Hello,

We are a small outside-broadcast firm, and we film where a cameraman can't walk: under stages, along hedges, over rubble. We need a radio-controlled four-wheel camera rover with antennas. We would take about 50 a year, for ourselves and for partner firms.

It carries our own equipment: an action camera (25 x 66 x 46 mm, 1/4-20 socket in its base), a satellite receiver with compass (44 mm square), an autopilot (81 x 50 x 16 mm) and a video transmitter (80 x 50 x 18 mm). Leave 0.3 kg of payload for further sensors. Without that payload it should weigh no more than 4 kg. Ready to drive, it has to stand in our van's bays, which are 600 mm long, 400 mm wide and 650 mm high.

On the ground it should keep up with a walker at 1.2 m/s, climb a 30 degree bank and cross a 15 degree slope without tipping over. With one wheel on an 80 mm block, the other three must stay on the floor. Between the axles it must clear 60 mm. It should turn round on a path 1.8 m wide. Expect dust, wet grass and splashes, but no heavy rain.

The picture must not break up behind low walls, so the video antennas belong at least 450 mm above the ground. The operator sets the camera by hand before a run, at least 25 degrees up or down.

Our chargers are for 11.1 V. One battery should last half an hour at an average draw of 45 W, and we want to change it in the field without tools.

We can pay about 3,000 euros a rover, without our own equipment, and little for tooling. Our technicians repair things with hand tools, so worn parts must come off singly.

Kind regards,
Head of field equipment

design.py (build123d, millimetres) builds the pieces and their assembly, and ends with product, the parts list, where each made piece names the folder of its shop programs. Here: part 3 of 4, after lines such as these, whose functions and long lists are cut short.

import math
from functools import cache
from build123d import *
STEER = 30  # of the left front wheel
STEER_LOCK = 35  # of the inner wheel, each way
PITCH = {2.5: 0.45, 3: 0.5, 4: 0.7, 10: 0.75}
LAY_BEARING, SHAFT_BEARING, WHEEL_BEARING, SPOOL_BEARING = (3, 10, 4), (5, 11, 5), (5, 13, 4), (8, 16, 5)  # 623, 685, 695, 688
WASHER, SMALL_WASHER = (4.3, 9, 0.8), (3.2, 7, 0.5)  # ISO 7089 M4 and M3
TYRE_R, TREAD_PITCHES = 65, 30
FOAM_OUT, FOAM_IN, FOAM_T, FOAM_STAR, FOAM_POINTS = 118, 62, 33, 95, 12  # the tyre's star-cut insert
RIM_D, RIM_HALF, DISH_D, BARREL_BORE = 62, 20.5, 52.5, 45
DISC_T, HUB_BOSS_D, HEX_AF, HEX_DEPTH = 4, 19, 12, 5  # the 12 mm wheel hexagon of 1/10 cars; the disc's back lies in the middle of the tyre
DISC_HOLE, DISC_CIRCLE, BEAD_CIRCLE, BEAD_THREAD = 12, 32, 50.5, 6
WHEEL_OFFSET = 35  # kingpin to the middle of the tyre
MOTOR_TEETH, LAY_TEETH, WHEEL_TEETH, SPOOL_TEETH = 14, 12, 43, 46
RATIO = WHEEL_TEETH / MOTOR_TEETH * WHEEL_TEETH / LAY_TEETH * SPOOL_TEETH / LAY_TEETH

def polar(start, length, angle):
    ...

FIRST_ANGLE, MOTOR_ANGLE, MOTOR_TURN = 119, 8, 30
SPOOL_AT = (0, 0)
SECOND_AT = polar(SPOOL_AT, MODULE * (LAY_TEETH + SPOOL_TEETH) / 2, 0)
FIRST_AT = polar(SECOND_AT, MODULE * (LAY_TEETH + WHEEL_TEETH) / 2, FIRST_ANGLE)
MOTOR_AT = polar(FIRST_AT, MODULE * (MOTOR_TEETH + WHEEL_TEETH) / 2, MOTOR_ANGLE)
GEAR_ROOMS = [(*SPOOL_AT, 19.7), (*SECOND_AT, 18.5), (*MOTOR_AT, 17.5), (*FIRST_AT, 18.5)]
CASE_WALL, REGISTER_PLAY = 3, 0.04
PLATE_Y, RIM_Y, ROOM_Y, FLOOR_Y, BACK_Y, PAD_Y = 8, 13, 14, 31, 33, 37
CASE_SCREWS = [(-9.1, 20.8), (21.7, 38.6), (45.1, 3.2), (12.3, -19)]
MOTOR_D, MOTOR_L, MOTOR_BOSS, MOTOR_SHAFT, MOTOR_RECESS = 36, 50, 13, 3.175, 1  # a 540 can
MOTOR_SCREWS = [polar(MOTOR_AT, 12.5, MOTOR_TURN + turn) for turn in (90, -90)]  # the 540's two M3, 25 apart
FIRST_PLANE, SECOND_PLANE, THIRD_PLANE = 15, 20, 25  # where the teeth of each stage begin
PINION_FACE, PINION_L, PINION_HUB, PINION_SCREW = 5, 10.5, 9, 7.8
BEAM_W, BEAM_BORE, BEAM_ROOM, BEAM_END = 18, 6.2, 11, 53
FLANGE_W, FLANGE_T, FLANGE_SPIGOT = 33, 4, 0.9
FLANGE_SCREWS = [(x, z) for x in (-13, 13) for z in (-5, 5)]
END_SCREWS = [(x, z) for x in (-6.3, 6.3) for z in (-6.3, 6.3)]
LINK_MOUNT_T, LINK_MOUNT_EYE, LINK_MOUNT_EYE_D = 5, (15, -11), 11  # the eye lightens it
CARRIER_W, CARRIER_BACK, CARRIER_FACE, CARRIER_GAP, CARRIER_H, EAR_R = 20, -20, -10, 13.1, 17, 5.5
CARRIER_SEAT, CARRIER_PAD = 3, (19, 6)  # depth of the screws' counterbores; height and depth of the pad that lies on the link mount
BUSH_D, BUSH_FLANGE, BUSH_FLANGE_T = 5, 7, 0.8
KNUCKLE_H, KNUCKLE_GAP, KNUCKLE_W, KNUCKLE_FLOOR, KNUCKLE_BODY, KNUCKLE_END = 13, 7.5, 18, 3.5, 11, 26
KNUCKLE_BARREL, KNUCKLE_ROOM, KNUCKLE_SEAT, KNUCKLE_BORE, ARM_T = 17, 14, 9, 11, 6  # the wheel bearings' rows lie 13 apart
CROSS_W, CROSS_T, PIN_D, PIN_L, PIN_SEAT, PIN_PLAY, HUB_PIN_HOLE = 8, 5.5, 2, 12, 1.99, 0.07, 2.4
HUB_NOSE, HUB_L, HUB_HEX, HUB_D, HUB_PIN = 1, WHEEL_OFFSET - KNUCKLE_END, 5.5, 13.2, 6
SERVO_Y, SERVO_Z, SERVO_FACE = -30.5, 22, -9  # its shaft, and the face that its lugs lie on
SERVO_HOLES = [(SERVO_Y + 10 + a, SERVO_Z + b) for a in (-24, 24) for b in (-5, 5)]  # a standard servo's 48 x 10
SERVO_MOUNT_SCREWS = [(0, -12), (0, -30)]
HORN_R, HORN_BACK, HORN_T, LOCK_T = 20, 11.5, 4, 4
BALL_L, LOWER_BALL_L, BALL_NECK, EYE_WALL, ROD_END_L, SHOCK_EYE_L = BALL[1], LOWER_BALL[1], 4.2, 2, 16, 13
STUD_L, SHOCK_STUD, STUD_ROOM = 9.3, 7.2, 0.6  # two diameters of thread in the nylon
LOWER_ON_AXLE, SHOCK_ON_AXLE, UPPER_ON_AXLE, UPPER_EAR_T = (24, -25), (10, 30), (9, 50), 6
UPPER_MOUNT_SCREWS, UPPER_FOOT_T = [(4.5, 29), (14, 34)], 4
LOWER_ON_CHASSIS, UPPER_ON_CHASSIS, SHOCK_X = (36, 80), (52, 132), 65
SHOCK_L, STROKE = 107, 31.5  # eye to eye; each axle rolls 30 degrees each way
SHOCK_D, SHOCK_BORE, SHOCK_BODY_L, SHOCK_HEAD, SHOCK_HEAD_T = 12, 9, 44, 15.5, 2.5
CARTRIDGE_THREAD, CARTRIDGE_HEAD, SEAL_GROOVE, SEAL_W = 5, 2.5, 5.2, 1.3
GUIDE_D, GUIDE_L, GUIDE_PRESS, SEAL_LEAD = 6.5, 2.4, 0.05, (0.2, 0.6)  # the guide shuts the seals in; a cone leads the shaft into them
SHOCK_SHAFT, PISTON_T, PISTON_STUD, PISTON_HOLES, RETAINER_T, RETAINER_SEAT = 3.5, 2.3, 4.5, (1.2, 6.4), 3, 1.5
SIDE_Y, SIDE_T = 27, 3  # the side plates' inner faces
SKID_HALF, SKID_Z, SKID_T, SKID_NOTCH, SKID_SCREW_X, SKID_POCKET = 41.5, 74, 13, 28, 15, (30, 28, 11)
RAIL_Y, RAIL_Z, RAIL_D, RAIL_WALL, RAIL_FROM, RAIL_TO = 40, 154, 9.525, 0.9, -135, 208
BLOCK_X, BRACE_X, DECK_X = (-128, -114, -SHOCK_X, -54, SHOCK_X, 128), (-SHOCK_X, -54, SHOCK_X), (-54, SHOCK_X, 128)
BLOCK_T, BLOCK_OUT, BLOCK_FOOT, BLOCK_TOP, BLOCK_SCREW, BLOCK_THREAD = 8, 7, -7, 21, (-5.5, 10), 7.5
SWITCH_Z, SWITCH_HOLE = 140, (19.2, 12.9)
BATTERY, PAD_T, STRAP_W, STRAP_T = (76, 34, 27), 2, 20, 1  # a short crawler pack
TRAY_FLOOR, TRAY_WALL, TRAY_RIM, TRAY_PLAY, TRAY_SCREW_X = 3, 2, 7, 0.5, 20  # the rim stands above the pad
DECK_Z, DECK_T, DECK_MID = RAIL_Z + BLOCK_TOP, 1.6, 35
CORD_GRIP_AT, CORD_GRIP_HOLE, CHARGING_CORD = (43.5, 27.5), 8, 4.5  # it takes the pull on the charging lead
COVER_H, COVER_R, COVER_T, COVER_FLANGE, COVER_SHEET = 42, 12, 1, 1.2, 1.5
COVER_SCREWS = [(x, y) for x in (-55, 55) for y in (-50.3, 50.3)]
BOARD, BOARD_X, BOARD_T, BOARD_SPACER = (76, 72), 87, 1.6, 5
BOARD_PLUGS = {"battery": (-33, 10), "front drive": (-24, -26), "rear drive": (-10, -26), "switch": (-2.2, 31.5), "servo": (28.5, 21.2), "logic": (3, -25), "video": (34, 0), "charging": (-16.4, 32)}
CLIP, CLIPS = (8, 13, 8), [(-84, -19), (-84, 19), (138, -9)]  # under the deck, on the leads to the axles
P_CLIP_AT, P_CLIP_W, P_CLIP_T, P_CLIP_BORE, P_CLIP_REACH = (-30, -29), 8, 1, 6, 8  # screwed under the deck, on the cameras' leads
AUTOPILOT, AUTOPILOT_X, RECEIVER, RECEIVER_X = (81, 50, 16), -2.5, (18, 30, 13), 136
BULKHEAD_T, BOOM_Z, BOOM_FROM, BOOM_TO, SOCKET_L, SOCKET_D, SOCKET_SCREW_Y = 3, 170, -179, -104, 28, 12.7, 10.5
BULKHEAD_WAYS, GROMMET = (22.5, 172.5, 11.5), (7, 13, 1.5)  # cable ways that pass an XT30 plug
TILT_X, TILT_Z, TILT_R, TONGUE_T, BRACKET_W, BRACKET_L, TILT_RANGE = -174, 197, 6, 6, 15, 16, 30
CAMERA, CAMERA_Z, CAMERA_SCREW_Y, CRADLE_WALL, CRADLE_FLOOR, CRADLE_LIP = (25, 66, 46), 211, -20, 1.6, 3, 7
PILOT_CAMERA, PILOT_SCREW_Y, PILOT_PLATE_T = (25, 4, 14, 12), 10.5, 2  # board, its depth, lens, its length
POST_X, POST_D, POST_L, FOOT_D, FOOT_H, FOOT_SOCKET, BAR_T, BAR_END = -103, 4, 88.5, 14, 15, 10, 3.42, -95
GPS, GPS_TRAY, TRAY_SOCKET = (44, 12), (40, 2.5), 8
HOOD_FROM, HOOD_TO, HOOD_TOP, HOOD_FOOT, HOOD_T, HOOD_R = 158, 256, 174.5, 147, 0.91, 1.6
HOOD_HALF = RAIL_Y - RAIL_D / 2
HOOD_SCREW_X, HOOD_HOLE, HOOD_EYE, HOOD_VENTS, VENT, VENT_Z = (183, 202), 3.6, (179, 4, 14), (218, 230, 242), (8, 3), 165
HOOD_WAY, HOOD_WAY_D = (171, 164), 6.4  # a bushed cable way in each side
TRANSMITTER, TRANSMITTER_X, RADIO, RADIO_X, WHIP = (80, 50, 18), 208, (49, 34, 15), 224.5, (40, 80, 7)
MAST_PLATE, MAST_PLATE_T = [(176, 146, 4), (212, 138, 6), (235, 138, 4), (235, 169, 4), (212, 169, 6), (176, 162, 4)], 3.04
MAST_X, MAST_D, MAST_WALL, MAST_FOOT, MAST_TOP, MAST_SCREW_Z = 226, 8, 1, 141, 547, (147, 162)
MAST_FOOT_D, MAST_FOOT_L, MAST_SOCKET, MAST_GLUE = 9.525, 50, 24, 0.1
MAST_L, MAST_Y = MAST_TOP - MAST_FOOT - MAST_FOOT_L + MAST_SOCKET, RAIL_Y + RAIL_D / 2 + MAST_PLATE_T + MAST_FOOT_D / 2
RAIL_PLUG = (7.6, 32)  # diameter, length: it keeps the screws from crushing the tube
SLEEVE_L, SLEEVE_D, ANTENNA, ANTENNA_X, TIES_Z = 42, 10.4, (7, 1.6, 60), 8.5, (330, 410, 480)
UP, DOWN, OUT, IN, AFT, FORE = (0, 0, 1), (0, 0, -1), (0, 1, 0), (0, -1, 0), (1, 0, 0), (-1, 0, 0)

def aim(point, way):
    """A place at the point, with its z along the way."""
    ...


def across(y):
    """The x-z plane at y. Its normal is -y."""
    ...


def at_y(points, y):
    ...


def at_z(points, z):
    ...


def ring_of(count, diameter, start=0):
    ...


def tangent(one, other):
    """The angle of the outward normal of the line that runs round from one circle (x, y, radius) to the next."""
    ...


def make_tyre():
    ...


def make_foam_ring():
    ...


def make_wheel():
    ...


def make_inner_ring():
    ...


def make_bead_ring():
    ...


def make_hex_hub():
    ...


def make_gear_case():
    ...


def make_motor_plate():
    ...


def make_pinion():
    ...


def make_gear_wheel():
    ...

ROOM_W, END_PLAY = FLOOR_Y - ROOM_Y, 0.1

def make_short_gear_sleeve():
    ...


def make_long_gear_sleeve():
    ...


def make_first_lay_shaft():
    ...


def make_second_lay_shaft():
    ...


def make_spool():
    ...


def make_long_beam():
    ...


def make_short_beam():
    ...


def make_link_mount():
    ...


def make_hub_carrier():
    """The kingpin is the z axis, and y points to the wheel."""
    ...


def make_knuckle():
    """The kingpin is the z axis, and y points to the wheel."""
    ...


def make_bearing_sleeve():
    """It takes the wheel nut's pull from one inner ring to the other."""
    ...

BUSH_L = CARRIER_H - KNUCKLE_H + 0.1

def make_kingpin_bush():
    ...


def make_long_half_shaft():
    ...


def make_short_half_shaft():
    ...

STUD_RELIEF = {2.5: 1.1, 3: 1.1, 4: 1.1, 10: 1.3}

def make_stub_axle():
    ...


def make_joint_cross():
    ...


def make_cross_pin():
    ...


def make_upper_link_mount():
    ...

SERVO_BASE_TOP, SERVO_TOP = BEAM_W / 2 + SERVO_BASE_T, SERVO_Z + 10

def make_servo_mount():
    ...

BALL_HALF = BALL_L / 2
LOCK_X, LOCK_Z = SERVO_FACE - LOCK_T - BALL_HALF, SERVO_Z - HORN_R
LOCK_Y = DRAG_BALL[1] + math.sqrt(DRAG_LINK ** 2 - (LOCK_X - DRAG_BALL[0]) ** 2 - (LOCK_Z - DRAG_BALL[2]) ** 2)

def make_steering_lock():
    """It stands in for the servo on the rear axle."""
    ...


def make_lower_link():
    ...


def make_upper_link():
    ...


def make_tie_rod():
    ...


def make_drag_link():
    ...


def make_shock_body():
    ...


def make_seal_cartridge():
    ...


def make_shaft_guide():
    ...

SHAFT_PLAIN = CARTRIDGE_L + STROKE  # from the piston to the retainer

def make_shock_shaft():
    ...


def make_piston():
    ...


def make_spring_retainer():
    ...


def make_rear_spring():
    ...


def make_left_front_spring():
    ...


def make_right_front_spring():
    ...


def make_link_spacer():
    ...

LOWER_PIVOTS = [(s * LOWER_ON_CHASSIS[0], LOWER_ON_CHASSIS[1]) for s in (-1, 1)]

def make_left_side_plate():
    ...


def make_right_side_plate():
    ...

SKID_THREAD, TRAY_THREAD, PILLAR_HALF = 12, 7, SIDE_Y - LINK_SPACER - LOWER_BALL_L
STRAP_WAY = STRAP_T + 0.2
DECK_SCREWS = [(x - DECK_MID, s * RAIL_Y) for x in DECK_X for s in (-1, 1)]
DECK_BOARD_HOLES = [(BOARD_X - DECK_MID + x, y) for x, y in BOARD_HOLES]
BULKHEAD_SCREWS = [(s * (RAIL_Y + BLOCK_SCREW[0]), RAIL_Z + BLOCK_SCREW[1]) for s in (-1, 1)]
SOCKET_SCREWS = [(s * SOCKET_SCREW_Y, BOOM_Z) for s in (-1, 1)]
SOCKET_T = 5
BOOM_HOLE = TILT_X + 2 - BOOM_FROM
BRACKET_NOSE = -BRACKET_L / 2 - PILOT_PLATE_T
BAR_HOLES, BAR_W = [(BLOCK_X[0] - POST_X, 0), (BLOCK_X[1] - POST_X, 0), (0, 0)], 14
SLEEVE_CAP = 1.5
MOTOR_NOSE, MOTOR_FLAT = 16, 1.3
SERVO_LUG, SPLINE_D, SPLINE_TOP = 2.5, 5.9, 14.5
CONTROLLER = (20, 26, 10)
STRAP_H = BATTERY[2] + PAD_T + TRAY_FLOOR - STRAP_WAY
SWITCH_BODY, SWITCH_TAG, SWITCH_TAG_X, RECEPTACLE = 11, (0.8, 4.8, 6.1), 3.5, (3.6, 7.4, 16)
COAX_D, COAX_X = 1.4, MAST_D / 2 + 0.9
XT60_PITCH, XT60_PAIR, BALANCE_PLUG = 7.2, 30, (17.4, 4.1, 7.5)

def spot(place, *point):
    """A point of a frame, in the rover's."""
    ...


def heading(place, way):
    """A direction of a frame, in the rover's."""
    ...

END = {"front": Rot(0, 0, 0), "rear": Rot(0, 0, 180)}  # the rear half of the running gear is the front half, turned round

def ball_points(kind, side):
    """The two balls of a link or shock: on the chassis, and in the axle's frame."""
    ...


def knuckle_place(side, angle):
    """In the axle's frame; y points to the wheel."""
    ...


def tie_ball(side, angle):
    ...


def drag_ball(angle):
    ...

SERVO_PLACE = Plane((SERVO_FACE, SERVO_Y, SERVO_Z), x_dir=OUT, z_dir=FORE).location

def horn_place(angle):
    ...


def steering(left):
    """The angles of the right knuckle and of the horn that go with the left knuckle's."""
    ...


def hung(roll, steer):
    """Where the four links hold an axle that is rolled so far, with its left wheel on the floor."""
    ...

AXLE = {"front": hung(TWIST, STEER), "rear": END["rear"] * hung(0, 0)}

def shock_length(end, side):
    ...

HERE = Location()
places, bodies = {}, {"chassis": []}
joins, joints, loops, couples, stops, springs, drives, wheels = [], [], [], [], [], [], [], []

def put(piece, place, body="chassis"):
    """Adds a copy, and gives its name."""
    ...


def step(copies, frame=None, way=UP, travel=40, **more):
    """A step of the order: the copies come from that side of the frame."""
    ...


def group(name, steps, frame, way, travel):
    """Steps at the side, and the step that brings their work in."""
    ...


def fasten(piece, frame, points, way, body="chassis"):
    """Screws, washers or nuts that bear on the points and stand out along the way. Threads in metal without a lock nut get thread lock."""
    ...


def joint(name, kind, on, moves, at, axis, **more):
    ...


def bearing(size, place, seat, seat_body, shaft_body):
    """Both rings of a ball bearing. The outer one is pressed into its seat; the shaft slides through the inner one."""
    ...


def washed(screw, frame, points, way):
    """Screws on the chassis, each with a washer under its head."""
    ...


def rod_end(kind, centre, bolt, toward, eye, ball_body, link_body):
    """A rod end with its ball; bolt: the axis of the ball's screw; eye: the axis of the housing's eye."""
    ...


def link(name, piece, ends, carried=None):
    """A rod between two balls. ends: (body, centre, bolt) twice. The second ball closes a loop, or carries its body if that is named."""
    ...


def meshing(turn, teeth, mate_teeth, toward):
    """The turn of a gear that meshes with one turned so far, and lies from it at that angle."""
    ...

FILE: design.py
def gearbox(end):
    frame, axle = AXLE[end], f"{end} axle"
    spool_body, second_body, first_body, rotor_body = (f"{end} {name}" for name in ("spool", "second lay shaft", "first lay shaft", "rotor"))

    def on(centre, y, turn=0):
        return frame * Pos(centre[0], y, centre[1]) * Rot(-90, 0, 0) * Rot(0, 0, -turn)

    second_turn = meshing(0, SPOOL_TEETH, LAY_TEETH, 0)
    first_turn = meshing(second_turn, WHEEL_TEETH, LAY_TEETH, FIRST_ANGLE)
    rotor_turn = meshing(first_turn, WHEEL_TEETH, MOTOR_TEETH, MOTOR_ANGLE)
    box, plate = put("Gear case", frame, axle), put("Motor plate", frame, axle)
    spool = put("Spool", on(SPOOL_AT, ROOM_Y), spool_body)
    second, second_wheel = put("Second lay shaft", on(SECOND_AT, ROOM_Y, second_turn), second_body), put("Gear wheel", on(SECOND_AT, SECOND_PLANE, second_turn), second_body)
    first, first_wheel = put("First lay shaft", on(FIRST_AT, ROOM_Y, first_turn), first_body), put("Gear wheel", on(FIRST_AT, FIRST_PLANE, first_turn), first_body)
    motor, rotor = put("Motor", on(MOTOR_AT, PLATE_Y + MOTOR_RECESS, MOTOR_TURN), axle), put("Motor rotor", on(MOTOR_AT, PLATE_Y + MOTOR_RECESS, rotor_turn), rotor_body)
    pinion_place = on(MOTOR_AT, FIRST_PLANE - 0.25, rotor_turn)
    pinion = put("Pinion", pinion_place, rotor_body)
    joins.extend([[first_wheel, first, "glue"], [second_wheel, second, "glue"]])  # retaining compound fills the play; the squares carry the torque, and the sleeves keep the wheels in place
    first_sleeve, second_sleeve = put("Short gear sleeve", on(FIRST_AT, ROOM_Y + END_PLAY), first_body), put("Long gear sleeve", on(SECOND_AT, ROOM_Y + END_PLAY), second_body)

    shafts = [("688", SPOOL_AT, SPOOL_BEARING[2], spool_body), ("623", SECOND_AT, LAY_BEARING[2], second_body), ("623", FIRST_AT, LAY_BEARING[2], first_body)]
    in_case = [step(bearing(size, on(at, FLOOR_Y), box, axle, body), frame, IN, 35) for size, at, _, body in shafts]
    in_plate = [step(bearing(size, on(at, ROOM_Y - width), plate, axle, body), frame, OUT, 10) for size, at, width, body in shafts]
    at_rest = {f"{side_name(end, side)} shock": 0 for side in (-1, 1)}
    joint(f"{end} drive", "hinge", axle, spool_body, on(SPOOL_AT, ROOM_Y).position, heading(frame, OUT), after=at_rest)
    for body, at in ((second_body, SECOND_AT), (first_body, FIRST_AT), (rotor_body, MOTOR_AT)):
        joint(body, "hinge", axle, body, on(at, ROOM_Y).position, heading(frame, OUT))
    couples.extend([{"follows": second_body, "drive": f"{end} drive", "ratio": -SPOOL_TEETH / LAY_TEETH, "between": [second, spool]},
                    {"follows": first_body, "drive": second_body, "ratio": -WHEEL_TEETH / LAY_TEETH, "between": [first, second_wheel]},
                    {"follows": rotor_body, "drive": first_body, "ratio": -WHEEL_TEETH / MOTOR_TEETH, "between": [pinion, first_wheel]}])
    # 55 turns at 11.1 V: 9300 rpm, 0.04 N m lasting and 0.13 at stall; nine tenths pass the gears.
    drives.append({"joint": f"{end} drive", "by": [motor, rotor], "rated": round(0.04 * RATIO * 0.9, 1), "peak": round(0.13 * RATIO * 0.9, 1), "speed": round(9300 * 6 / RATIO)})

    motor_side = [step(plate), *in_plate, step([motor, rotor], frame, IN, 25), fasten("Button screw M3x8", frame, at_y(MOTOR_SCREWS, ROOM_Y), OUT, axle), step(pinion, frame, OUT, 15),
                  fasten("Set screw M3x3", pinion_place, [(MOTOR_FLAT + 3, 0, PINION_SCREW)], AFT, rotor_body)]
    plugs = [put("Blanking plug", on(at, BACK_Y), axle) for at in MOTOR_SCREWS]
    joins.extend([plug, box, "snap"] for plug in plugs)
    return [step(box), step(plugs, frame, OUT, 6), *in_case, step(spool, frame, IN, 35),
            *group(second_body, [step(second), step(second_wheel, frame, IN, 20), step(second_sleeve, frame, IN, 12)], frame, IN, 35),
            *group(first_body, [step(first), step(first_wheel, frame, IN, 15), step(first_sleeve, frame, IN, 8)], frame, IN, 35),
            *group(f"{end} motor", motor_side, frame, IN, 20),
            fasten("Button screw M3x25", frame, at_y(CASE_SCREWS, BACK_Y), OUT, axle)]


def side_name(end, side):
    return f"{end} {'left' if (side < 0) == (end == 'front') else 'right'}"


def corner_bodies(end, side):
    """Knuckle, cross and wheel."""
    name = side_name(end, side)
    return f"{name} knuckle" if end == "front" else "rear axle", f"{name} cross", f"{name} wheel"


KNUCKLE_TURN = {("front", -1): STEER, ("front", 1): steering(STEER)[0], ("rear", -1): 0, ("rear", 1): 0}


def axle_end(end, side, hangers):
    """Beam, link mount, hub carrier, drive shaft, knuckle and hub of one side. hangers: the steps that put link and shock on the mount."""
    frame, axle, spool_body, name = AXLE[end], f"{end} axle", f"{end} spool", side_name(end, side)
    knuckle_body, cross_body, wheel_body = corner_bodies(end, side)
    carrier_place, place, outward = frame * knuckle_place(side, 0), frame * knuckle_place(side, KNUCKLE_TURN[end, side]), (0, side, 0)
    face, length = (PAD_Y, "short") if side > 0 else (PLATE_Y, "long")
    stub_place = place * Rot(-90, 0, 0)

    beam_copy = put(f"{length.title()} beam", frame * Pos(0, face, 0) * Rot(0, 0, 90 - 90 * side), axle)
    steps = [step(beam_copy, frame, outward, 10), fasten("Cap screw M3x8", frame, at_y(FLANGE_SCREWS, face + side * FLANGE_T), outward, axle)]
    mount = put("Link mount", frame * Pos(0, min(side * BEAM_END, side * (BEAM_END + LINK_MOUNT_T)), 0), axle)
    carrier, knuckle = put("Hub carrier", carrier_place, axle), put("Knuckle", place, knuckle_body)
    shaft = put(f"{length.title()} half shaft", carrier_place * Plane((0, 0, 0), x_dir=UP, z_dir=IN).location, spool_body)
    stub, cross = put("Stub axle", stub_place, wheel_body), put("Joint cross", stub_place, cross_body)
    rings = bearing("685", carrier_place * aim((0, CARRIER_FACE, 0), IN), carrier, axle, spool_body)
    steps += group(f"{name} mount", [step(mount), *hangers], frame, outward, 10)
    steps += group(f"{name} carrier", [step(carrier), step(rings, carrier_place, OUT, 25)], frame, outward, 10)
    steps.append(fasten("Cap screw M2.5x16", carrier_place, at_y(END_SCREWS, CARRIER_FACE - CARRIER_SEAT), OUT, axle))

    thick_pin, thin_pin = put("Cross pin", place, cross_body), put("Pin 2x12", stub_place * aim((-PIN_L / 2, 0, 0), AFT), cross_body)
    joins.append([thin_pin, cross, "press"])
    universal = [step(shaft), step(cross, carrier_place, OUT, 10), step(thick_pin, place, UP, 14), step(stub, place, OUT, 10), step(thin_pin, place, FORE, 14)]
    steps += group(f"{name} shaft", universal, frame, outward, 120)

    width = WHEEL_BEARING[2]
    inner, outer = (bearing("695", stub_place * Pos(0, 0, z), knuckle, knuckle_body, wheel_body) for z in (KNUCKLE_SEAT, KNUCKLE_END - width))
    sleeve = put("Bearing sleeve", stub_place * Pos(0, 0, KNUCKLE_SEAT + width), wheel_body)
    steps += group(f"{name} upright", [step(knuckle), step(inner, place, IN, 20), step(sleeve, place, OUT, 15), step(outer, place, OUT, 8)], place, OUT, 55)
    for s in (1, -1):
        steps.append(step(put("Kingpin bush", place * aim((0, 0, s * KNUCKLE_H), (0, 0, s)), knuckle_body), place, (0, 0, s), 8))
        steps.append(fasten("Button screw M3x10", place, [(0, 0, s * (KNUCKLE_H + BUSH_L + BUSH_FLANGE_T))], (0, 0, s), knuckle_body))
    hub = put("Hex hub", stub_place * Pos(0, 0, KNUCKLE_END) * Rot(0, 0, 90), wheel_body)
    hub_pin = put("Pin 2x10", stub_place * aim((-5, 0, KNUCKLE_END + HUB_PIN), AFT), wheel_body)
    joins.append([hub_pin, stub, "press"])
    steps += [step(hub, place, OUT, 25), step(hub_pin, place, AFT, 14)]

    if end == "front":
        joint(knuckle_body, "hinge", axle, knuckle_body, place.position, heading(frame, UP))
    joint(cross_body, "hinge", spool_body, cross_body, place.position, heading(frame, UP))
    joint(wheel_body, "hinge", cross_body, wheel_body, place.position, heading(place, AFT))
    loops.append({"between": [knuckle_body, wheel_body], "at": spot(place, 0, (KNUCKLE_SEAT + KNUCKLE_END) / 2, 0), "axis": heading(place, OUT)})
    return steps


def steering_gear(end):
    frame, axle = AXLE[end], f"{end} axle"
    left, right = corner_bodies(end, -1)[0], corner_bodies(end, 1)[0]
    up, fore = heading(frame, UP), heading(frame, FORE)
    steps = [step(put("Upper link mount", frame, axle), frame, IN, 10), fasten("Cap screw M3x8", frame, at_y(UPPER_MOUNT_SCREWS, PLATE_Y - UPPER_FOOT_T), IN, axle),
             step(put("Servo mount", frame, axle), frame, FORE, 30), fasten("Countersunk screw M3x8", frame, at_z(SERVO_MOUNT_SCREWS, SERVO_BASE_TOP), UP, axle)]
    if end == "front":
        turn = steering(STEER)[1]
        horn_at = frame * horn_place(turn)
        servo, shaft, horn = put("Servo", frame * SERVO_PLACE, axle), put("Servo shaft", frame * SERVO_PLACE, "horn"), put("Servo horn", horn_at, "horn")
        joins.append([horn, shaft, "press"])
        ends = (steering(-steering(STEER_LOCK)[0])[1], steering(STEER_LOCK)[1])
        joint("steering", "hinge", axle, "horn", spot(frame * SERVO_PLACE, 0, 0, 7), fore, range=[round(v - turn, 1) for v in ends])
        drives.append({"joint": "steering", "by": [servo, shaft], "rated": 1, "peak": 1.6, "speed": 350})
        steps += [step([servo, shaft], frame, FORE, 25), fasten("Button screw M3x8", frame, [(SERVO_FACE - SERVO_LUG, y, z) for y, z in SERVO_HOLES], FORE, axle),
                  step(horn, frame, FORE, 6), fasten("Button screw M3x6", horn_at, [(0, 0, HORN_T)], UP, "horn")]
        anchor_body, anchor = "horn", spot(horn_place(turn), HORN_R, 0, HORN_T + BALL_HALF)
    else:
        steps += [step(put("Steering lock", frame, axle), frame, FORE, 10), fasten("Button screw M3x10", frame, [(SERVO_FACE - LOCK_T, y, z) for y, z in SERVO_HOLES], FORE, axle)]
        anchor_body, anchor = axle, Vector(LOCK_X, LOCK_Y, LOCK_Z)

    drag, ties = drag_ball(KNUCKLE_TURN[end, -1]), [tie_ball(side, KNUCKLE_TURN[end, side]) for side in (-1, 1)]
    half = Vector(0, 0, BALL_HALF)
    steps += group(f"{end} drag", link(f"{end} drag link", "Drag link", [(anchor_body, spot(frame, *anchor), fore), (left, spot(frame, *drag), up)]), frame, FORE, 25)
    steps += [fasten("Button screw M3x12", frame, [anchor + Vector(-BALL_HALF, 0, 0)], FORE, anchor_body), fasten("Button screw M3x14", frame, [drag + half], UP, left)]
    steps += group(f"{end} tie", link(f"{end} tie rod", "Tie rod", [(left, spot(frame, *ties[0]), up), (right, spot(frame, *ties[1]), up)]), frame, DOWN, 20)
    steps += [fasten("Button screw M3x14", frame, [ball - half], DOWN, body) for ball, body in zip(ties, (left, right))]

    controller = put("Speed controller", frame * CONTROLLER_PLACE, axle)
    joins.append([controller, f"Gear case-{1 if end == 'front' else 2}", "glue"])
    return steps + [step(controller, frame * CONTROLLER_PLACE, UP, 15)]


def controller_place():
    """On the flat of the gear case between spool and first lay shaft."""
    first, spool = ((x, z, r + CASE_WALL) for x, z, r in (GEAR_ROOMS[3], GEAR_ROOMS[0]))
    angle = tangent(first, spool)
    (x0, z0), (x1, z1), (nx, nz) = polar(first, first[2], angle), polar(spool, spool[2], angle), polar((0, 0), 1, angle)
    return Plane(((x0 + x1) / 2, (PLATE_Y + BACK_Y) / 2, (z0 + z1) / 2), x_dir=(x0 - x1, 0, z0 - z1), z_dir=(nx, 0, nz)).location


CONTROLLER_PLACE = controller_place()


def shock(end, side):
    name, axle, frame = side_name(end, side) + " shock", f"{end} axle", AXLE[end]
    top, bottom = ball_points("shock", side)
    a, b, length = spot(END[end], *top), spot(frame, *bottom), shock_length(end, side)
    bolt_a, bolt_b, shaft_body = heading(END[end], OUT), heading(frame, OUT), name + " shaft"
    line = aim(a, b - a)
    mouth, seat = SHOCK_EYE_L + SHOCK_BODY_L - CARTRIDGE_THREAD, length - SHOCK_EYE_L - RETAINER_T
    shoulder = seat - SHAFT_PLAIN
    body, cartridge = put("Shock body", line * Pos(0, 0, SHOCK_EYE_L), name), put("Seal cartridge", line * Pos(0, 0, mouth), name)
    seals, guide = [put("Shaft seal", line * Pos(0, 0, mouth + GUIDE_L + k * SEAL_W), name) for k in (1.5, 0.5)], put("Shaft guide", line * Pos(0, 0, mouth), name)
    joins.append([guide, cartridge, "press"])
    mouth_seal = put("Mouth seal", line * Pos(0, 0, mouth + CARTRIDGE_THREAD - STUD_RELIEF[10] / 2), name)
    shaft, piston = put("Shock shaft", line * Pos(0, 0, shoulder), shaft_body), put("Piston", line * Pos(0, 0, shoulder - PISTON_T), shaft_body)
    retainer = put("Spring retainer", line * Pos(0, 0, seat), shaft_body)
    spring = put("Rear spring" if end == "rear" else "Left front spring" if side < 0 else "Right front spring", line * Pos(0, 0, SHOCK_EYE_L + SHOCK_HEAD_T), name)
    eyes = [rod_end("Shock eye", a, bolt_a, b, bolt_a, "chassis", name), rod_end("Shock eye", b, bolt_b, a, bolt_b, axle, shaft_body)]

    travel = [round(SHOCK_L - STROKE - length, 2), round(SHOCK_L - length, 2)]
    joint(name + " top", "ball", "chassis", name, a, bolt_a)
    joint(name, "slide", name, shaft_body, spot(line, 0, 0, mouth), heading(line, UP), range=travel, lifted=True)
    loops.append({"type": "ball", "between": [shaft_body, axle], "at": b, "axis": bolt_b})
    stops.extend([{"joint": name, "at": travel[0], "between": [retainer, cartridge]}, {"joint": name, "at": travel[1], "between": [piston, cartridge]}])
    springs.append({"copy": spring, "from": [name, spot(line, 0, 0, SHOCK_EYE_L + SHOCK_HEAD_T)], "to": [shaft_body, spot(line, 0, 0, seat + RETAINER_SEAT)]})

    sealed = [step(cartridge), *(step(copy, line, DOWN, 6) for copy in (*seals, guide, mouth_seal))]
    plunger = [step(shaft), step(piston, line, DOWN, 8), fasten("Nut M2.5", line, [(0, 0, shoulder - PISTON_T)], DOWN, shaft_body), *group(name + " seal", sealed, line, UP, 50)]
    build = [step(body), *group(name + " plunger", plunger, line, UP, 40), step(spring, line, UP, 80), step(retainer, line, UP, 14), step(eyes[0], line, DOWN, 10), step(eyes[1], line, UP, 10)]
    return build


def axle_link(end, side, kind):
    """The name of a link, and the steps that build it."""
    frame, axle, half, name = AXLE[end], f"{end} axle", END[end], f"{side_name(end, side)} {kind} link"
    on_chassis, on_axle = ball_points(kind, side)
    ends = [("chassis", spot(half, *on_chassis), heading(half, OUT)), (axle, spot(frame, *on_axle), heading(frame, OUT))]
    return name, link(name, f"{kind.title()} link", ends, axle if (kind, side) == ("lower", -1) else None)


def hangers(end, side):
    """On the bench, the lower link goes on a screw that stands in the tapped link mount, and the shock is screwed on."""
    frame, axle, outward, inward = AXLE[end], f"{end} axle", (0, side, 0), (0, -side, 0)
    return [fasten("Button screw M3x22", frame, at_y([LOWER_ON_AXLE], side * (BEAM_END + LINK_MOUNT_T)), outward, axle),
            *group(*axle_link(end, side, "lower"), frame, inward, 18),
            fasten("Lock nut M3", frame, at_y([LOWER_ON_AXLE], side * (BEAM_END - LOWER_BALL_L)), inward, axle),
            *group(side_name(end, side) + " shock", shock(end, side), frame, inward, 15),
            fasten("Button screw M3x14", frame, at_y([SHOCK_ON_AXLE], side * (BEAM_END - BALL_L)), inward, axle)]


def suspension(end):
    """The upper links go on the chassis, hanging down, and are swung up. The axle brings its lower links and shocks, and each takes one screw."""
    frame, axle, half = AXLE[end], f"{end} axle", END[end]
    mounts, steps = {side: hangers(end, side) for side in (-1, 1)}, []
    for side in (-1, 1):
        inward, (x, _, z) = (0, -side, 0), ball_points("upper", side)[0]
        build, hang = group(*axle_link(end, side, "upper"), half, inward, 15)
        steps += [fasten("Cap screw M3x18", half, [(x, side * (SIDE_Y + SIDE_T), z)], (0, side, 0)), fasten("Washer M3", half, [(x, side * SIDE_Y, z)], inward) | {"travel": 16},
                  build, hang | {"turn": {"at": spot(half, x, 0, z), "axis": heading(half, OUT), "angle": -30}}, fasten("Lock nut M3", half, [(x, side * (SIDE_Y - SMALL_WASHER[2] - BALL_L), z)], inward)]
    way_in = FORE if end == "front" else Vector(-1, 0, -0.4).normalized()  # the rear shocks pass under the last rail blocks
    steps += group(axle, gearbox(end) + axle_end(end, -1, mounts[-1]) + axle_end(end, 1, mounts[1]) + steering_gear(end), frame, way_in, 150)
    for side in (-1, 1):
        outward, (x, _, z), top = (0, side, 0), ball_points("lower", side)[0], Vector(ball_points("shock", side)[0])
        steps += [*washed("Button screw M3x25", half, [(x, side * (SIDE_Y + SIDE_T), z)], outward), fasten("Cap screw M3x40", half, [top + Vector(0, side * BALL_HALF, 0)], outward)]
    ear = UPPER_EAR_T / 2 + BALL_L
    return steps + [fasten("Button screw M3x30", frame, at_y([UPPER_ON_AXLE], -ear), IN, axle), fasten("Lock nut M3", frame, at_y([UPPER_ON_AXLE], ear), OUT, axle)]


def road_wheel(end, side):
    body = corner_bodies(end, side)[2]
    place = AXLE[end] * knuckle_place(side, KNUCKLE_TURN[end, side]) * Rot(-90, 0, 0) * Pos(0, 0, WHEEL_OFFSET) * Rot(0, 0, 90)
    tyre, foam = put("Tyre", place, body), put("Foam ring", place * Pos(0, 0, -FOAM_T / 2), body)
    if end == "rear":
        wheels.append(["rear drive", tyre])
    build = [step([tyre, foam]), step(put("Inner ring", place, body), place, UP, 50), step(put("Wheel", place, body), place, UP, 50),
             step(put("Bead ring", place * Pos(0, 0, -RIM_HALF), body), place, DOWN, 15), fasten("Button screw M2.5x10", place, at_z(ring_of(6, BEAD_CIRCLE), -RIM_HALF), DOWN, body)]
    return [*group(side_name(end, side) + " tyre", build, place, UP, 45), fasten("Washer M4", place, [(0, 0, DISC_T)], UP, body), fasten("Lock nut M4", place, [(0, 0, DISC_T + WASHER[2])], UP, body)]


def upright_plate(side, inner, thickness):
    """A plate drawn in x and z, whose inner face lies so far to that side."""
    return across(side * inner + (thickness if side > 0 else 0)).location


def link_spacer(point, way, seat):
    """It is pressed into its seat."""
    spacer = put("Link spacer", aim(point, way))
    joins.append([spacer, seat, "press"])
    return step(spacer, HERE, way, 6)


def rail_blocks(side, stations):
    """Blocks are slid on from the rail's front end. Those of the shocks get a spacer."""
    steps = []
    for x in reversed(stations):
        block = put("Rail block", Pos(x, side * RAIL_Y, RAIL_Z) * Rot(0, 0, 90 - 90 * side))
        steps.append(step(block, HERE, FORE, x - RAIL_FROM + 15))
        if abs(x) == SHOCK_X:
            steps.append(link_spacer((x, side * (RAIL_Y + BLOCK_OUT), RAIL_Z), (0, side, 0), block))
    return steps


def block_screws(side, stations):
    """Through block, rail and side plate, into a brace or a nut. The shocks bring their own."""
    return [*washed("Button screw M3x25", HERE, [(x, side * (RAIL_Y + BLOCK_OUT), RAIL_Z) for x in stations if abs(x) != SHOCK_X], (0, side, 0)),
            fasten("Lock nut M3", HERE, [(x, side * SIDE_Y, RAIL_Z) for x in stations if x not in BRACE_X], (0, -side, 0))]


TRAY_Z = SKID_Z + SKID_T
BATTERY_Z = TRAY_Z + TRAY_FLOOR + PAD_T


def chassis_frame():
    skid, pillars = put("Skid", Pos(0, 0, SKID_Z)), [put("Link pillar", aim((x, -PILLAR_HALF, z), OUT)) for x, z in LOWER_PIVOTS]
    tray, pad = put("Battery tray", Pos(0, 0, TRAY_Z)), put("Battery pad", Pos(0, 0, TRAY_Z + TRAY_FLOOR))
    joins.extend([*([copy, skid, "press"] for copy in pillars), [pad, tray, "glue"]])
    steps = [step(skid), step(pillars, HERE, OUT, 35), step(tray, HERE), fasten("Countersunk screw M3x8", HERE, [(s * TRAY_SCREW_X, 0, TRAY_Z + TRAY_FLOOR) for s in (-1, 1)], UP), step(pad, HERE)]
    for side, piece in ((-1, "Left side plate"), (1, "Right side plate")):
        outward, plate = (0, side, 0), put(piece, upright_plate(side, SIDE_Y, SIDE_T))
        steps += [*group(piece.lower(), [step(plate), *(link_spacer((x, side * SIDE_Y, z), (0, -side, 0), plate) for x, z in LOWER_PIVOTS)], HERE, outward, 40),
                  fasten("Button screw M3x10", HERE, [(s * SKID_SCREW_X, side * (SIDE_Y + SIDE_T), LOWER_ON_CHASSIS[1]) for s in (-1, 1)], outward)]
    steps.append(step([put("Brace", aim((x, -SIDE_Y, RAIL_Z), OUT)) for x in BRACE_X], HERE))
    for side in (-1, 1):
        rail = put("Rail", Plane((RAIL_FROM, side * RAIL_Y, RAIL_Z), x_dir=UP, z_dir=AFT).location)
        plug = put("Rail plug", Plane((RAIL_TO - RAIL_PLUG[1], side * RAIL_Y, RAIL_Z), x_dir=UP, z_dir=AFT).location)
        joins.append([plug, rail, "glue"])
        steps += group(f"rail {side}", [step(rail), step(plug, HERE, AFT), *rail_blocks(side, BLOCK_X[2:])], HERE, (0, side, 0), 30) + block_screws(side, BLOCK_X[2:])
    switch = put("Main switch", across(-SIDE_Y - SIDE_T).location * Pos(0, SWITCH_Z))
    receptacles = [put("Tag receptacle", Plane((s * SWITCH_TAG_X, SWITCH_BODY - SIDE_Y - SIDE_T, SWITCH_Z), x_dir=AFT, z_dir=OUT).location) for s in (-1, 1)]
    joins.extend([[switch, "Left side plate-1", "snap"], *([receptacle, switch, "press"] for receptacle in receptacles)])
    return steps + [step(switch, HERE, IN, 25), step(receptacles, HERE, OUT, 10)]

def nose():
    front = RAIL_FROM
    plate = Plane((front, 0, 0), x_dir=OUT, z_dir=AFT).location
    socket, boom = put("Boom socket", plate * Pos(0, BOOM_Z, BULKHEAD_T)), put("Boom", Plane((BOOM_FROM, 0, BOOM_Z), x_dir=UP, z_dir=AFT).location)
    joins.append([boom, socket, "glue"])
    steps = [s for side in (-1, 1) for s in rail_blocks(side, BLOCK_X[:2]) + block_screws(side, BLOCK_X[:2])]
    bulkhead, grommets = put("Bulkhead", plate), [put("Grommet", plate * Pos(s * BULKHEAD_WAYS[0], BULKHEAD_WAYS[1])) for s in (-1, 1)]
    joins.extend([grommet, bulkhead, "snap"] for grommet in grommets)
    steps += [step(bulkhead, HERE, FORE, 20), fasten("Button screw M3x10", HERE, [(front, y, z) for y, z in BULKHEAD_SCREWS], FORE), step(socket, HERE, UP, 25),
             fasten("Button screw M3x14", HERE, [(front + BULKHEAD_T + SOCKET_T, y, z) for y, z in SOCKET_SCREWS], AFT), fasten("Lock nut M3", HERE, [(front, y, z) for y, z in SOCKET_SCREWS], FORE), step(boom, HERE, FORE, 40),
             step(grommets, HERE, FORE, 8)]

    face, pivot = TILT_X + BRACKET_NOSE, Pos(TILT_X, 0, TILT_Z)
    bracket, cradle, camera = put("Camera bracket", Pos(TILT_X, 0, BOOM_Z)), put("Camera cradle", pivot, "camera"), put("Action camera", Pos(TILT_X, 0, CAMERA_Z), "camera")
    small = [step(bracket), step(put("Driving camera", Plane((face, 0, BOOM_Z), x_dir=OUT, z_dir=FORE).location), HERE, FORE, 10),
             fasten("Cap screw M2.5x6", HERE, [(face + PILOT_PLATE_T + 0.5, s * PILOT_SCREW_Y, BOOM_Z) for s in (-1, 1)], AFT)]
    large = [step(cradle), step(camera, HERE, UP, 15), step(put("Camera screw", aim((TILT_X, CAMERA_SCREW_Y, CAMERA_Z - CRADLE_FLOOR), DOWN), "camera"), HERE, DOWN, 10)]
    steps += group("driving camera", small, HERE, FORE, 25) + group("action camera", large, HERE, UP, 25)
    crossings = [(BOOM_FROM + BOOM_HOLE, BOOM_Z), (TILT_X, TILT_Z)]
    steps += [fasten("Cap screw M3x20", HERE, at_y(crossings, -BRACKET_W / 2), IN), fasten("Lock nut M3", HERE, at_y(crossings, BRACKET_W / 2), OUT)]
    joint("camera tilt", "hinge", "chassis", "camera", pivot.position, OUT, range=[-TILT_RANGE, TILT_RANGE], holds_by=[cradle, bracket])
    stops.extend({"joint": "camera tilt", "at": s * TILT_RANGE, "between": [cradle, bracket]} for s in (-1, 1))

    base, foot_z = Pos(POST_X, RAIL_Y, DECK_Z), BAR_T + FOOT_H - FOOT_SOCKET
    top = base * Pos(0, 0, foot_z + POST_L)
    foot, post, tray = put("Post foot", base * Pos(0, 0, BAR_T)), put("Post", base * Pos(0, 0, foot_z)), put("Post tray", top)
    receiver = put("Satellite receiver", top * Pos(0, 0, GPS_TRAY[1]))
    joins.extend([[post, foot, "glue"], [tray, post, "glue"], [receiver, tray, "glue"]])
    return steps + [step(put("Post bar", base), HERE), fasten("Button screw M3x10", base, at_z(BAR_HOLES[:2], BAR_T), UP), step(foot, HERE, UP, 20), fasten("Lock nut M3", base, [(0, 0, 0)], DOWN),
                    *(step(copy, HERE, UP, 20) for copy in (post, tray, receiver))]


def tail():
    under = HOOD_TOP - HOOD_T
    hood, transmitter, radio = put("Hood", Pos(HOOD_FROM, 0, HOOD_TOP)), put("Video transmitter", Pos(TRANSMITTER_X, 0, under - TRANSMITTER[2])), put("Radio", Pos(RADIO_X, 0, HOOD_TOP))
    whip = put("Whip antenna", Plane((RADIO_X + RADIO[0] / 2 + 1, 0, HOOD_TOP + RADIO[2] / 2), x_dir=DOWN, z_dir=AFT).location)
    joins.extend([[transmitter, hood, "glue"], [radio, hood, "glue"]])
    steps = [step(hood, HERE, UP, 40)]
    for side in (-1, 1):
        outward, inward, inner = (0, side, 0), (0, -side, 0), RAIL_Y + RAIL_D / 2
        line = Pos(MAST_X, side * MAST_Y, 0)
        top = line * Pos(0, 0, MAST_TOP)
        plate, mast, sleeve = put("Mast plate", upright_plate(side, inner, MAST_PLATE_T)), put("Mast", line * Pos(0, 0, MAST_TOP - MAST_L)), put("Antenna sleeve", top)
        foot, antenna = put("Mast foot", line * Pos(0, 0, MAST_FOOT)), put("Mast antenna", top * Pos(ANTENNA_X, 0, SLEEVE_CAP - SLEEVE_L))
        ties, bush = [put("Cable tie", line * Pos(0, 0, z)) for z in TIES_Z], put("Cable bush", aim((HOOD_WAY[0], side * HOOD_HALF, HOOD_WAY[1]), outward))
        joins.extend([[bush, hood, "snap"], [mast, foot, "glue"], [sleeve, mast, "glue"], [antenna, sleeve, "glue"], *([tie, mast, "tie"] for tie in ties)])
        build = [step(foot), step(mast, HERE, UP, 30), step(plate, HERE, inward, 10), fasten("Button screw M3x18", HERE, [(MAST_X, side * (MAST_Y + MAST_FOOT_D / 2), z) for z in MAST_SCREW_Z], outward),
                 fasten("Lock nut M3", HERE, [(MAST_X, side * inner, z) for z in MAST_SCREW_Z], inward), step(ties, in_place="tied"), step(sleeve, HERE, UP, 50), step(antenna, HERE, AFT, 12)]
        steps += [step(bush, HERE, outward, 6), *group(f"mast {side}", build, HERE, outward, 20), fasten("Button screw M3x20", HERE, [(x, side * (inner + MAST_PLATE_T), RAIL_Z) for x in HOOD_SCREW_X], outward),
                  fasten("Lock nut M3", HERE, [(x, side * (HOOD_HALF - HOOD_T), RAIL_Z) for x in HOOD_SCREW_X], inward)]
    return steps + [step(transmitter, HERE, DOWN, 35), step(radio, HERE, UP, 15), step(whip, HERE, AFT, 10)]


DECK_TOP = DECK_Z + DECK_T
BOARD_Z = DECK_TOP + BOARD_SPACER


def electronics():
    middle = Pos(DECK_MID, 0, 0)
    deck, autopilot, receiver = put("Deck", middle * Pos(0, 0, DECK_Z)), put("Autopilot", Pos(AUTOPILOT_X, 0, DECK_TOP)), put("Receiver", Pos(RECEIVER_X, 0, DECK_TOP))
    joins.extend([[autopilot, deck, "glue"], [receiver, deck, "glue"]])
    clips = [put("Cable clip", Pos(x, y, DECK_Z)) for x, y in CLIPS]
    joins.extend([clip, deck, "glue"] for clip in clips)  # self-adhesive
    nuts = [put("Cover nut", middle * Pos(x, y, DECK_Z)) for x, y in COVER_SCREWS]
    grip = put("Cord grip", Pos(*CORD_GRIP_AT, DECK_TOP))
    joins.extend([[grip, deck, "snap"], *([nut, deck, "press"] for nut in nuts)])
    build = [step(deck), step(nuts, HERE, DOWN, 6), step(grip, HERE, UP, 8), step(clips, HERE, DOWN, 10), *washed("Bright screw M3x10", HERE, at_z([P_CLIP_AT], DECK_TOP), UP), step(put("P-clip", Pos(*P_CLIP_AT, DECK_Z)), HERE, DOWN, 10),
             fasten("Lock nut M3", HERE, at_z([P_CLIP_AT], DECK_Z - 2 * P_CLIP_T), DOWN), step([put("Board spacer", middle * Pos(x, y, DECK_TOP)) for x, y in DECK_BOARD_HOLES], HERE), step(put("Power board", Pos(BOARD_X, 0, BOARD_Z)), HERE),
             fasten("Button screw M3x14", middle, at_z(DECK_BOARD_HOLES, BOARD_Z + BOARD_T), UP), fasten("Lock nut M3", middle, at_z(DECK_BOARD_HOLES, DECK_Z), DOWN), step([autopilot, receiver], HERE)]
    return [*group("electronics", build, HERE, UP, 40), fasten("Button screw M3x8", middle, at_z(DECK_SCREWS, DECK_TOP), UP), step(put("Cover", middle * Pos(0, 0, DECK_TOP)), HERE, UP, 50),
            fasten("Cap screw M2.5x6", middle, at_z(COVER_SCREWS, DECK_TOP + COVER_FLANGE), UP)]


CHARGING_PLUG, CONNECTOR_AT, BALANCE_AT = (106, -73, 100), (-28, BOARD_PLUGS["battery"][1], 126), (-28, -12, 124)


def battery():
    """The pack goes in through the left window and drops into its tray. Its plugs lie over it, where the fingers reach them."""
    pack, strap = put("Battery", Pos(0, 0, BATTERY_Z)), put("Battery strap", Pos(0, 0, TRAY_Z + STRAP_WAY + STRAP_H / 2))
    joins.extend([strap, held, "tie"] for held in (pack, "Battery tray-1"))
    plugs = [put(piece, Plane(at, x_dir=OUT, z_dir=AFT).location) for piece, at in (("Battery connector", CONNECTOR_AT), ("Balance plug", BALANCE_AT))]
    return [step(pack, path=[Vector(UP) * (TRAY_RIM + 0.5), Vector(IN) * 80]), step(strap, in_place="tied"), step(plugs[0], path=[Vector(DOWN) * 1.5, Vector(IN) * 60]), step(plugs[1], HERE, IN, 50),
            step(put("Charging plug", Pos(*CHARGING_PLUG)), HERE, DOWN, 30)]  # it hangs on its lead, ahead of the left rear wheel


cables, LEAD_BEND = [], 8.5


def cable(d, finish, *runs):
    """runs: (body, frame, points). The cable goes smoothly through the points."""
    way = [(body, spot(frame, *point)) for body, frame, points in runs for point in points]
    headings = [(way[min(k + 1, len(way) - 1)][1] - here).normalized() + (here - way[max(k - 1, 0)][1]).normalized() if 0 < k < len(way) - 1
                else way[k + (k == 0)][1] - way[k - (k > 0)][1] for k, (_, here) in enumerate(way)]
    cables.append({"d": d, "finish": finish + " rubber", "through": [[body, here, to.normalized()] for (body, here), to in zip(way, headings)]})


def twin(d, finishes, *runs, apart=None):
    """Two cores side by side. apart: from the first to the second, where they don't touch."""
    for side, finish in zip((-1, 1), finishes):
        cable(d, finish, *[(body, frame * Pos(Vector(apart or (0, d + 0.2, 0)) * side / 2), points) for body, frame, points in runs])


def on_chassis(*points):
    return "chassis", HERE, points


def on_axle(end, *points):
    return f"{end} axle", AXLE[end], points


def on_controller(end, *points):
    return f"{end} axle", AXLE[end] * CONTROLLER_PLACE, points


def board_plug(name, *heights):
    x, y = BOARD_PLUGS[name]
    return [(BOARD_X + x, y, BOARD_Z + BOARD_T + z) for z in heights]


def autopilot_socket(column, side, *heights):
    return [(AUTOPILOT_X + 16 * (column - 1.5), 13 * side, DECK_TOP + AUTOPILOT[2] - 3 + z) for z in heights]


def through_clip(number, aside):
    x, y = CLIPS[number]
    return [(x + reach, y + aside, DECK_Z - CLIP[2] / 2) for reach in (6, -6)]


def through_grommet(side, aside, above):
    return [(RAIL_FROM + reach, side * BULKHEAD_WAYS[0] + aside, BULKHEAD_WAYS[1] + above) for reach in (10, -6)]


def through_bush(side):
    return [(HOOD_WAY[0], side * (HOOD_HALF + reach), HOOD_WAY[1]) for reach in (6, -3)]


def half_turn(centre, y, start, way):
    """The battery's leads turn round at three times their diameter."""
    return at_y([polar(centre, LEAD_BEND, start + way * turn) for turn in range(0, 181, 45)], y)


def from_pack(plug):
    """Out of the pack's front end, and back over it to a plug."""
    (_, y, z), end = plug, -BATTERY[0] / 2
    return on_chassis((end, y, z - 2 * LEAD_BEND), *half_turn((end - 5, z - LEAD_BEND), y, 270, -1), plug)


def wiring():
    supply, tail_end = ("red", "black"), TRANSMITTER_X + TRANSMITTER[0] / 2
    bay, bay_z = TRANSMITTER_X - TRANSMITTER[0] / 2, HOOD_TOP - 10
    x, y, z = CONNECTOR_AT
    for run in (from_pack(CONNECTOR_AT), on_chassis((x + XT60_PAIR, y, z), (18, y, z + 1), (37, y, 142), (43, y, 172), (40.5, y, 189), *half_turn((46, 201), y, 180, -1), *board_plug("battery", 8, 0))):
        twin(2.8, supply[::-1], run, apart=(0, XT60_PITCH, 0))
    cable(2.4, "white", from_pack(BALANCE_AT))
    cable(CHARGING_CORD, "black", on_chassis(*board_plug("charging", 0, 9), (66.5, 31.3, 202), (57, 29.7, 206), (47.5, 28.2, 202), *[(*CORD_GRIP_AT, DECK_TOP + z) for z in (15, 4, -4)], (45, 23, 160), (53, 2, 136), (60, -12, 108), (69, -26, 97), (73, -46, 102), (78, -64, 120), (92, -72, 127), (105, -73, 114), CHARGING_PLUG))
    for side, y in ((-1, 18.4), (1, 16.6)):
        x, tag, pin = SWITCH_TAG_X * side, SWITCH_BODY + SWITCH_TAG[2] - SIDE_Y - SIDE_T, [(px + side, py, pz) for px, py, pz in board_plug("switch", 10, 1)]
        cable(1.4, "red", on_chassis((x, tag, SWITCH_Z), (x, tag + 9, SWITCH_Z), (x, tag + 15, SWITCH_Z), (x + 12, y - 1, 147), (36, y, 162), (43, y, 178), (46, y, 192), (58, y, 200), (pin[0][0] - 8, y + 7, 201 + side), *pin))
    twin(1.6, supply, on_chassis(*board_plug("servo", 1, 18), (105, 20, 210), (64, 18, 213), (34, 15, 211), *autopilot_socket(3, 1, 10, 0)))
    cable(2.6, "black", on_chassis(*board_plug("logic", 1, 10), (83, -18, 202), (60, -12, 207), (36, -12, 209), (14, -13, 207), *autopilot_socket(2, -1, 8, 0)))
    twin(1.4, supply, on_chassis(*board_plug("video", 1, 11), (130, 1, 201), (146, 3, 191), (152, 3, 180), (154.5, 0, 172), (155, -10, 170), (152, -26, 171), (151, -42, 169), (157, -52, 166), (167, -50, 164), *through_bush(-1),
                                 (HOOD_WAY[0], -TRANSMITTER[1] / 2, HOOD_WAY[1])), apart=(1.1, 1.1, -1.1))
    cable(1.8, "grey", on_chassis((RECEIVER_X + RECEIVER[0] / 2, 7.5, 183), (150.5, 7.5, 180), (151, 9, 173), (146, 20, 170), (141, 40, 170), (133, 57, 173), (116, 59, 186), (100, 53, 202), (99, 51, 214)))  # the receiver's aerial
    cable(1.6, "white", on_chassis((RECEIVER_X, -RECEIVER[1] / 2, 183), (RECEIVER_X - 3, -21, 185), (118, -33, 191), (80, -36, 190), (44, -31, 198), (26, -18, 202), *autopilot_socket(3, -1, 8, 0)))

    # The leads to the axles are held by clips under the deck, and hang in loops for the whole travel of the springs.
    end_of = CONTROLLER[0] / 2
    twin(2.2, supply, on_chassis(*board_plug("front drive", 1, 20), (55, -23, 211), (46, -20, 204), (44, -18, 190), (44, -15, 176), (30, -5, 166), (-40, 14, 166), *through_clip(1, -2), *through_grommet(1, 0, -1), (-166, 27, 172), (-183, 30, 164), (-188, 31, 149), (-177, 27, 142)),
         on_controller("front", (end_of + 22, 2, 18), (end_of + 9, 2, 7), (end_of, 2, 6)))
    twin(2.2, supply, on_chassis(*board_plug("rear drive", 1, 20), (85, -25, 211), (112, -17, 209), (132, -9, 201), (146.3, -7, 190.7), (152.5, -8, 180), (150, -9, 172.5), *through_clip(2, 0), (114, -14, 166), (100, -20, 154), (101, -21, 136), (120, -22, 128)),
         on_controller("rear", (end_of + 24, 2, 8), (end_of + 9, 2, 7), (end_of, 2, 6)))
    cable(1.4, "white", on_chassis(*autopilot_socket(1, 1, 0, 8), (-30, 10, 201), (-54, 10, 192), (-62, 12, 177), *through_clip(1, 2.5), *through_grommet(1, 0, 2), (-166, 23, 176), (-185, 24, 167), (-191, 24, 149), (-179, 20, 141)),
          on_controller("front", (end_of + 23, -5, 20), (end_of + 9, -5, 7), (end_of, -5, 6)))
    cable(1.4, "white", on_chassis(*autopilot_socket(2, 1, 0, 8), (24, 4, 202), (41, -1, 194), (44, -2, 176), (62, -2, 164), (110, -1, 163), (140, -4, 161), (156, -10, 146), (150, -15, 130)),
          on_controller("rear", (end_of + 22, -5, 11), (end_of + 9, -5, 7), (end_of, -5, 6)))
    cable(1.8, "black", on_chassis(*autopilot_socket(1, -1, 0, 8), (-30, -9, 201), (-54, -9, 192), (-62, -10, 177), *through_clip(0, 3.5), *through_grommet(-1, 0, -1.8), (-164, -27, 167), (-186, -30, 155), (-184, -26, 137)),
          on_axle("front", (-12, -12, 54), (-4, -1, 43), (-0.3, 2.5, 34), (0, 4, 25), (4, 3.5, 19.5), (4, SERVO_Y + 30, SERVO_Z - 3)))
    tags, tag_y = [polar(MOTOR_AT, 14, MOTOR_TURN + turn) for turn in (90, -90)], PLATE_Y + MOTOR_RECESS - MOTOR_L + 0.5
    for end in AXLE:
        cable(2.2, "#c8a030", on_controller(end, (2, -CONTROLLER[1] / 2, 6)), on_axle(end, (-14, 4, 34), (-10, -9, 43), (2, -22, 45), (13, -32, 44), (23, tag_y + 1, 41), (tags[0][0], tag_y, tags[0][1])))
        cable(2.2, "#30508c", on_controller(end, (-2, -CONTROLLER[1] / 2, 6)), on_axle(end, (-18, 4, 31), (-14, -8, 39), (0, -23, 40), (11, -33, 35), (14, -38, 24), (20, tag_y - 0.5, 10), (33, tag_y - 0.5, 5), (tags[1][0], tag_y, tags[1][1])))

    # Cameras, satellite receiver, radio and antennas.
    in_p_clip = [(P_CLIP_AT[0] + reach, P_CLIP_AT[1] + P_CLIP_REACH, DECK_Z - P_CLIP_BORE / 2 - P_CLIP_T) for reach in (-6, 6)]

    def to_tail(aside):
        return [*through_grommet(-1, aside, 1.2)[::-1], *through_clip(0, aside - 2)[::-1], *[(x, y + aside, z) for x, y, z in ((-60, -21, 169), *in_p_clip, (20, -24, 168), (100, -22, 166), (150, -18, bay_z), (bay, -18, bay_z))]]

    cable(2, "black", ("camera", HERE, [(TILT_X - 13, -36, CAMERA_Z + 16), (TILT_X - 24, -36, CAMERA_Z + 12)]), on_chassis((-204, -42, 196), (-182, -52, 176), (-158, -35, 175), *to_tail(-1.2)))
    cable(1.6, "black", on_chassis((TILT_X + BRACKET_NOSE - 2, -PILOT_CAMERA[0] / 2 - 1, BOOM_Z + 6), (-184, -21, 177), (-162, -22, 176), *to_tail(1.2)))
    cable(2, "black", on_chassis((POST_X - 6, RAIL_Y - GPS[0] / 2, 278), (POST_X - 6, 11, 272), (POST_X - 6, 20, 252), (POST_X - 5, 33, 225), (POST_X - 5, 24, 192), (-104, 9, 173), (-88, 5, 168), (-72, 5, 168), (-60, 5, 178), (-52, 5, 196), (-36, 10, 201),
                                *autopilot_socket(0, 1, 6, 0)))
    cable(1.6, "red", on_chassis((RADIO_X - RADIO[0] / 2, 11, HOOD_TOP + 5), (192, 14, 180), (178, 34, 183), (172, 47, 179), (171, 49, 168), *through_bush(1), (164, 27.5, 165), (148, 25, 166), (120, 18, 168), (60, 3, 166), (44, 1.5, 176), (41, 1.5, 196),
                                 (20, -1, 206), (-16, -8, 204), *autopilot_socket(0, -1, 7, 0)))
    for side in (-1, 1):
        y, x = side * MAST_Y, MAST_X + COAX_X
        up = [(x + bow, y, z + rise) for z in TIES_Z for bow, rise in ((0.3, -6), (0, 1), (0.3, 8))]
        cable(COAX_D, "black", on_chassis((tail_end, side * 15, bay_z - 4), (260, side * 18, 159), (268, side * 36, 170), (262, y, 215), (246, y, 280), *up, (MAST_X + ANTENNA_X, y, MAST_TOP + SLEEVE_CAP - SLEEVE_L)))


def copies(piece, shape):
    return [place * shape for place in places[piece]]


def thread(male, d, start, end):
    return {"male": male, "d": d, "pitch": PITCH[d], "from": start, "to": end}


def rod_threads(length):
    return [thread(True, 4, (0, 0, z), (0, 0, z + way * STUD_L)) for z, way in ((ROD_END_L, -1), (length - ROD_END_L, 1))]


def stance(twist, steer, run):
    """The joint values after a run of so many mm, with the front axle twisted and steered so far and its lower wheel on the floor."""
    place, flip = hung(abs(twist), STEER * bool(steer)), -1 if twist < 0 else 1
    lengths = {side * flip: (Vector(ball_points("shock", side)[0]) - spot(place, *ball_points("shock", side)[1])).length for side in (-1, 1)}
    shocks = {side_name("front", side) + " shock": round(lengths[side] - shock_length("front", side), 2) for side in (-1, 1)}
    left = steer if steer >= 0 else -steering(-steer)[0]
    return shocks | {"steering": round(steering(left)[1] - steering(STEER)[1], 1), "roll": run, "front drive": round(-math.degrees(run / TYRE_R))}


if __name__ == "__main__":
    order = chassis_frame() + suspension("front") + suspension("rear") + nose() + tail() + electronics()
    order += [s for end in ("front", "rear") for side in (-1, 1) for s in road_wheel(end, side)]
    order += battery()
    assembly = Compound(children=[
        *copies("Tyre", make_tyre()),  # Tyre
        *copies("Foam ring", make_foam_ring()),  # Foam ring
        *copies("Wheel", make_wheel()),  # Wheel
        *copies("Inner ring", make_inner_ring()),  # Inner ring
        *copies("Bead ring", make_bead_ring()),  # Bead ring
        *copies("Hex hub", make_hex_hub()),  # Hex hub
        *copies("Gear case", make_gear_case()),  # Gear case
        *copies("Motor plate", make_motor_plate()),  # Motor plate
        *copies("Pinion", make_pinion()),  # Pinion
        *copies("Gear wheel", make_gear_wheel()),  # Gear wheel
        *copies("First lay shaft", make_first_lay_shaft()),  # First lay shaft
        *copies("Second lay shaft", make_second_lay_shaft()),  # Second lay shaft
        *copies("Short gear sleeve", make_short_gear_sleeve()),  # Short gear sleeve
        *copies("Long gear sleeve", make_long_gear_sleeve()),  # Long gear sleeve
        *copies("Spool", make_spool()),  # Spool
        *copies("Long beam", make_long_beam()),  # Long beam
        *copies("Short beam", make_short_beam()),  # Short beam
        *copies("Link mount", make_link_mount()),  # Link mount
        *copies("Hub carrier", make_hub_carrier()),  # Hub carrier
        *copies("Knuckle", make_knuckle()),  # Knuckle
        *copies("Bearing sleeve", make_bearing_sleeve()),  # Bearing sleeve
        *copies("Kingpin bush", make_kingpin_bush()),  # Kingpin bush
        *copies("Long half shaft", make_long_half_shaft()),  # Long half shaft
        *copies("Short half shaft", make_short_half_shaft()),  # Short half shaft
        *copies("Stub axle", make_stub_axle()),  # Stub axle
        *copies("Joint cross", make_joint_cross()),  # Joint cross
        *copies("Cross pin", make_cross_pin()),  # Cross pin
        *copies("Upper link mount", make_upper_link_mount()),  # Upper link mount
        *copies("Servo mount", make_servo_mount()),  # Servo mount
        *copies("Steering lock", make_steering_lock()),  # Steering lock
        *copies("Lower link", make_lower_link()),  # Lower link
        *copies("Upper link", make_upper_link()),  # Upper link
        *copies("Tie rod", make_tie_rod()),  # Tie rod
        *copies("Drag link", make_drag_link()),  # Drag link
        *copies("Shock body", make_shock_body()),  # Shock body
        *copies("Seal cartridge", make_seal_cartridge()),  # Seal cartridge
        *copies("Shaft guide", make_shaft_guide()),  # Shaft guide
        *copies("Shock shaft", make_shock_shaft()),  # Shock shaft
        *copies("Piston", make_piston()),  # Piston
        *copies("Spring retainer", make_spring_retainer()),  # Spring retainer
        *copies("Rear spring", make_rear_spring()),  # Rear spring
        *copies("Left front spring", make_left_front_spring()),  # Left front spring
        *copies("Right front spring", make_right_front_spring()),  # Right front spring
        *copies("Link spacer", make_link_spacer()),  # Link spacer
        *copies("Left side plate", make_left_side_plate()),  # Left side plate
        *copies("Right side plate", make_right_side_plate()),  # Right side plate
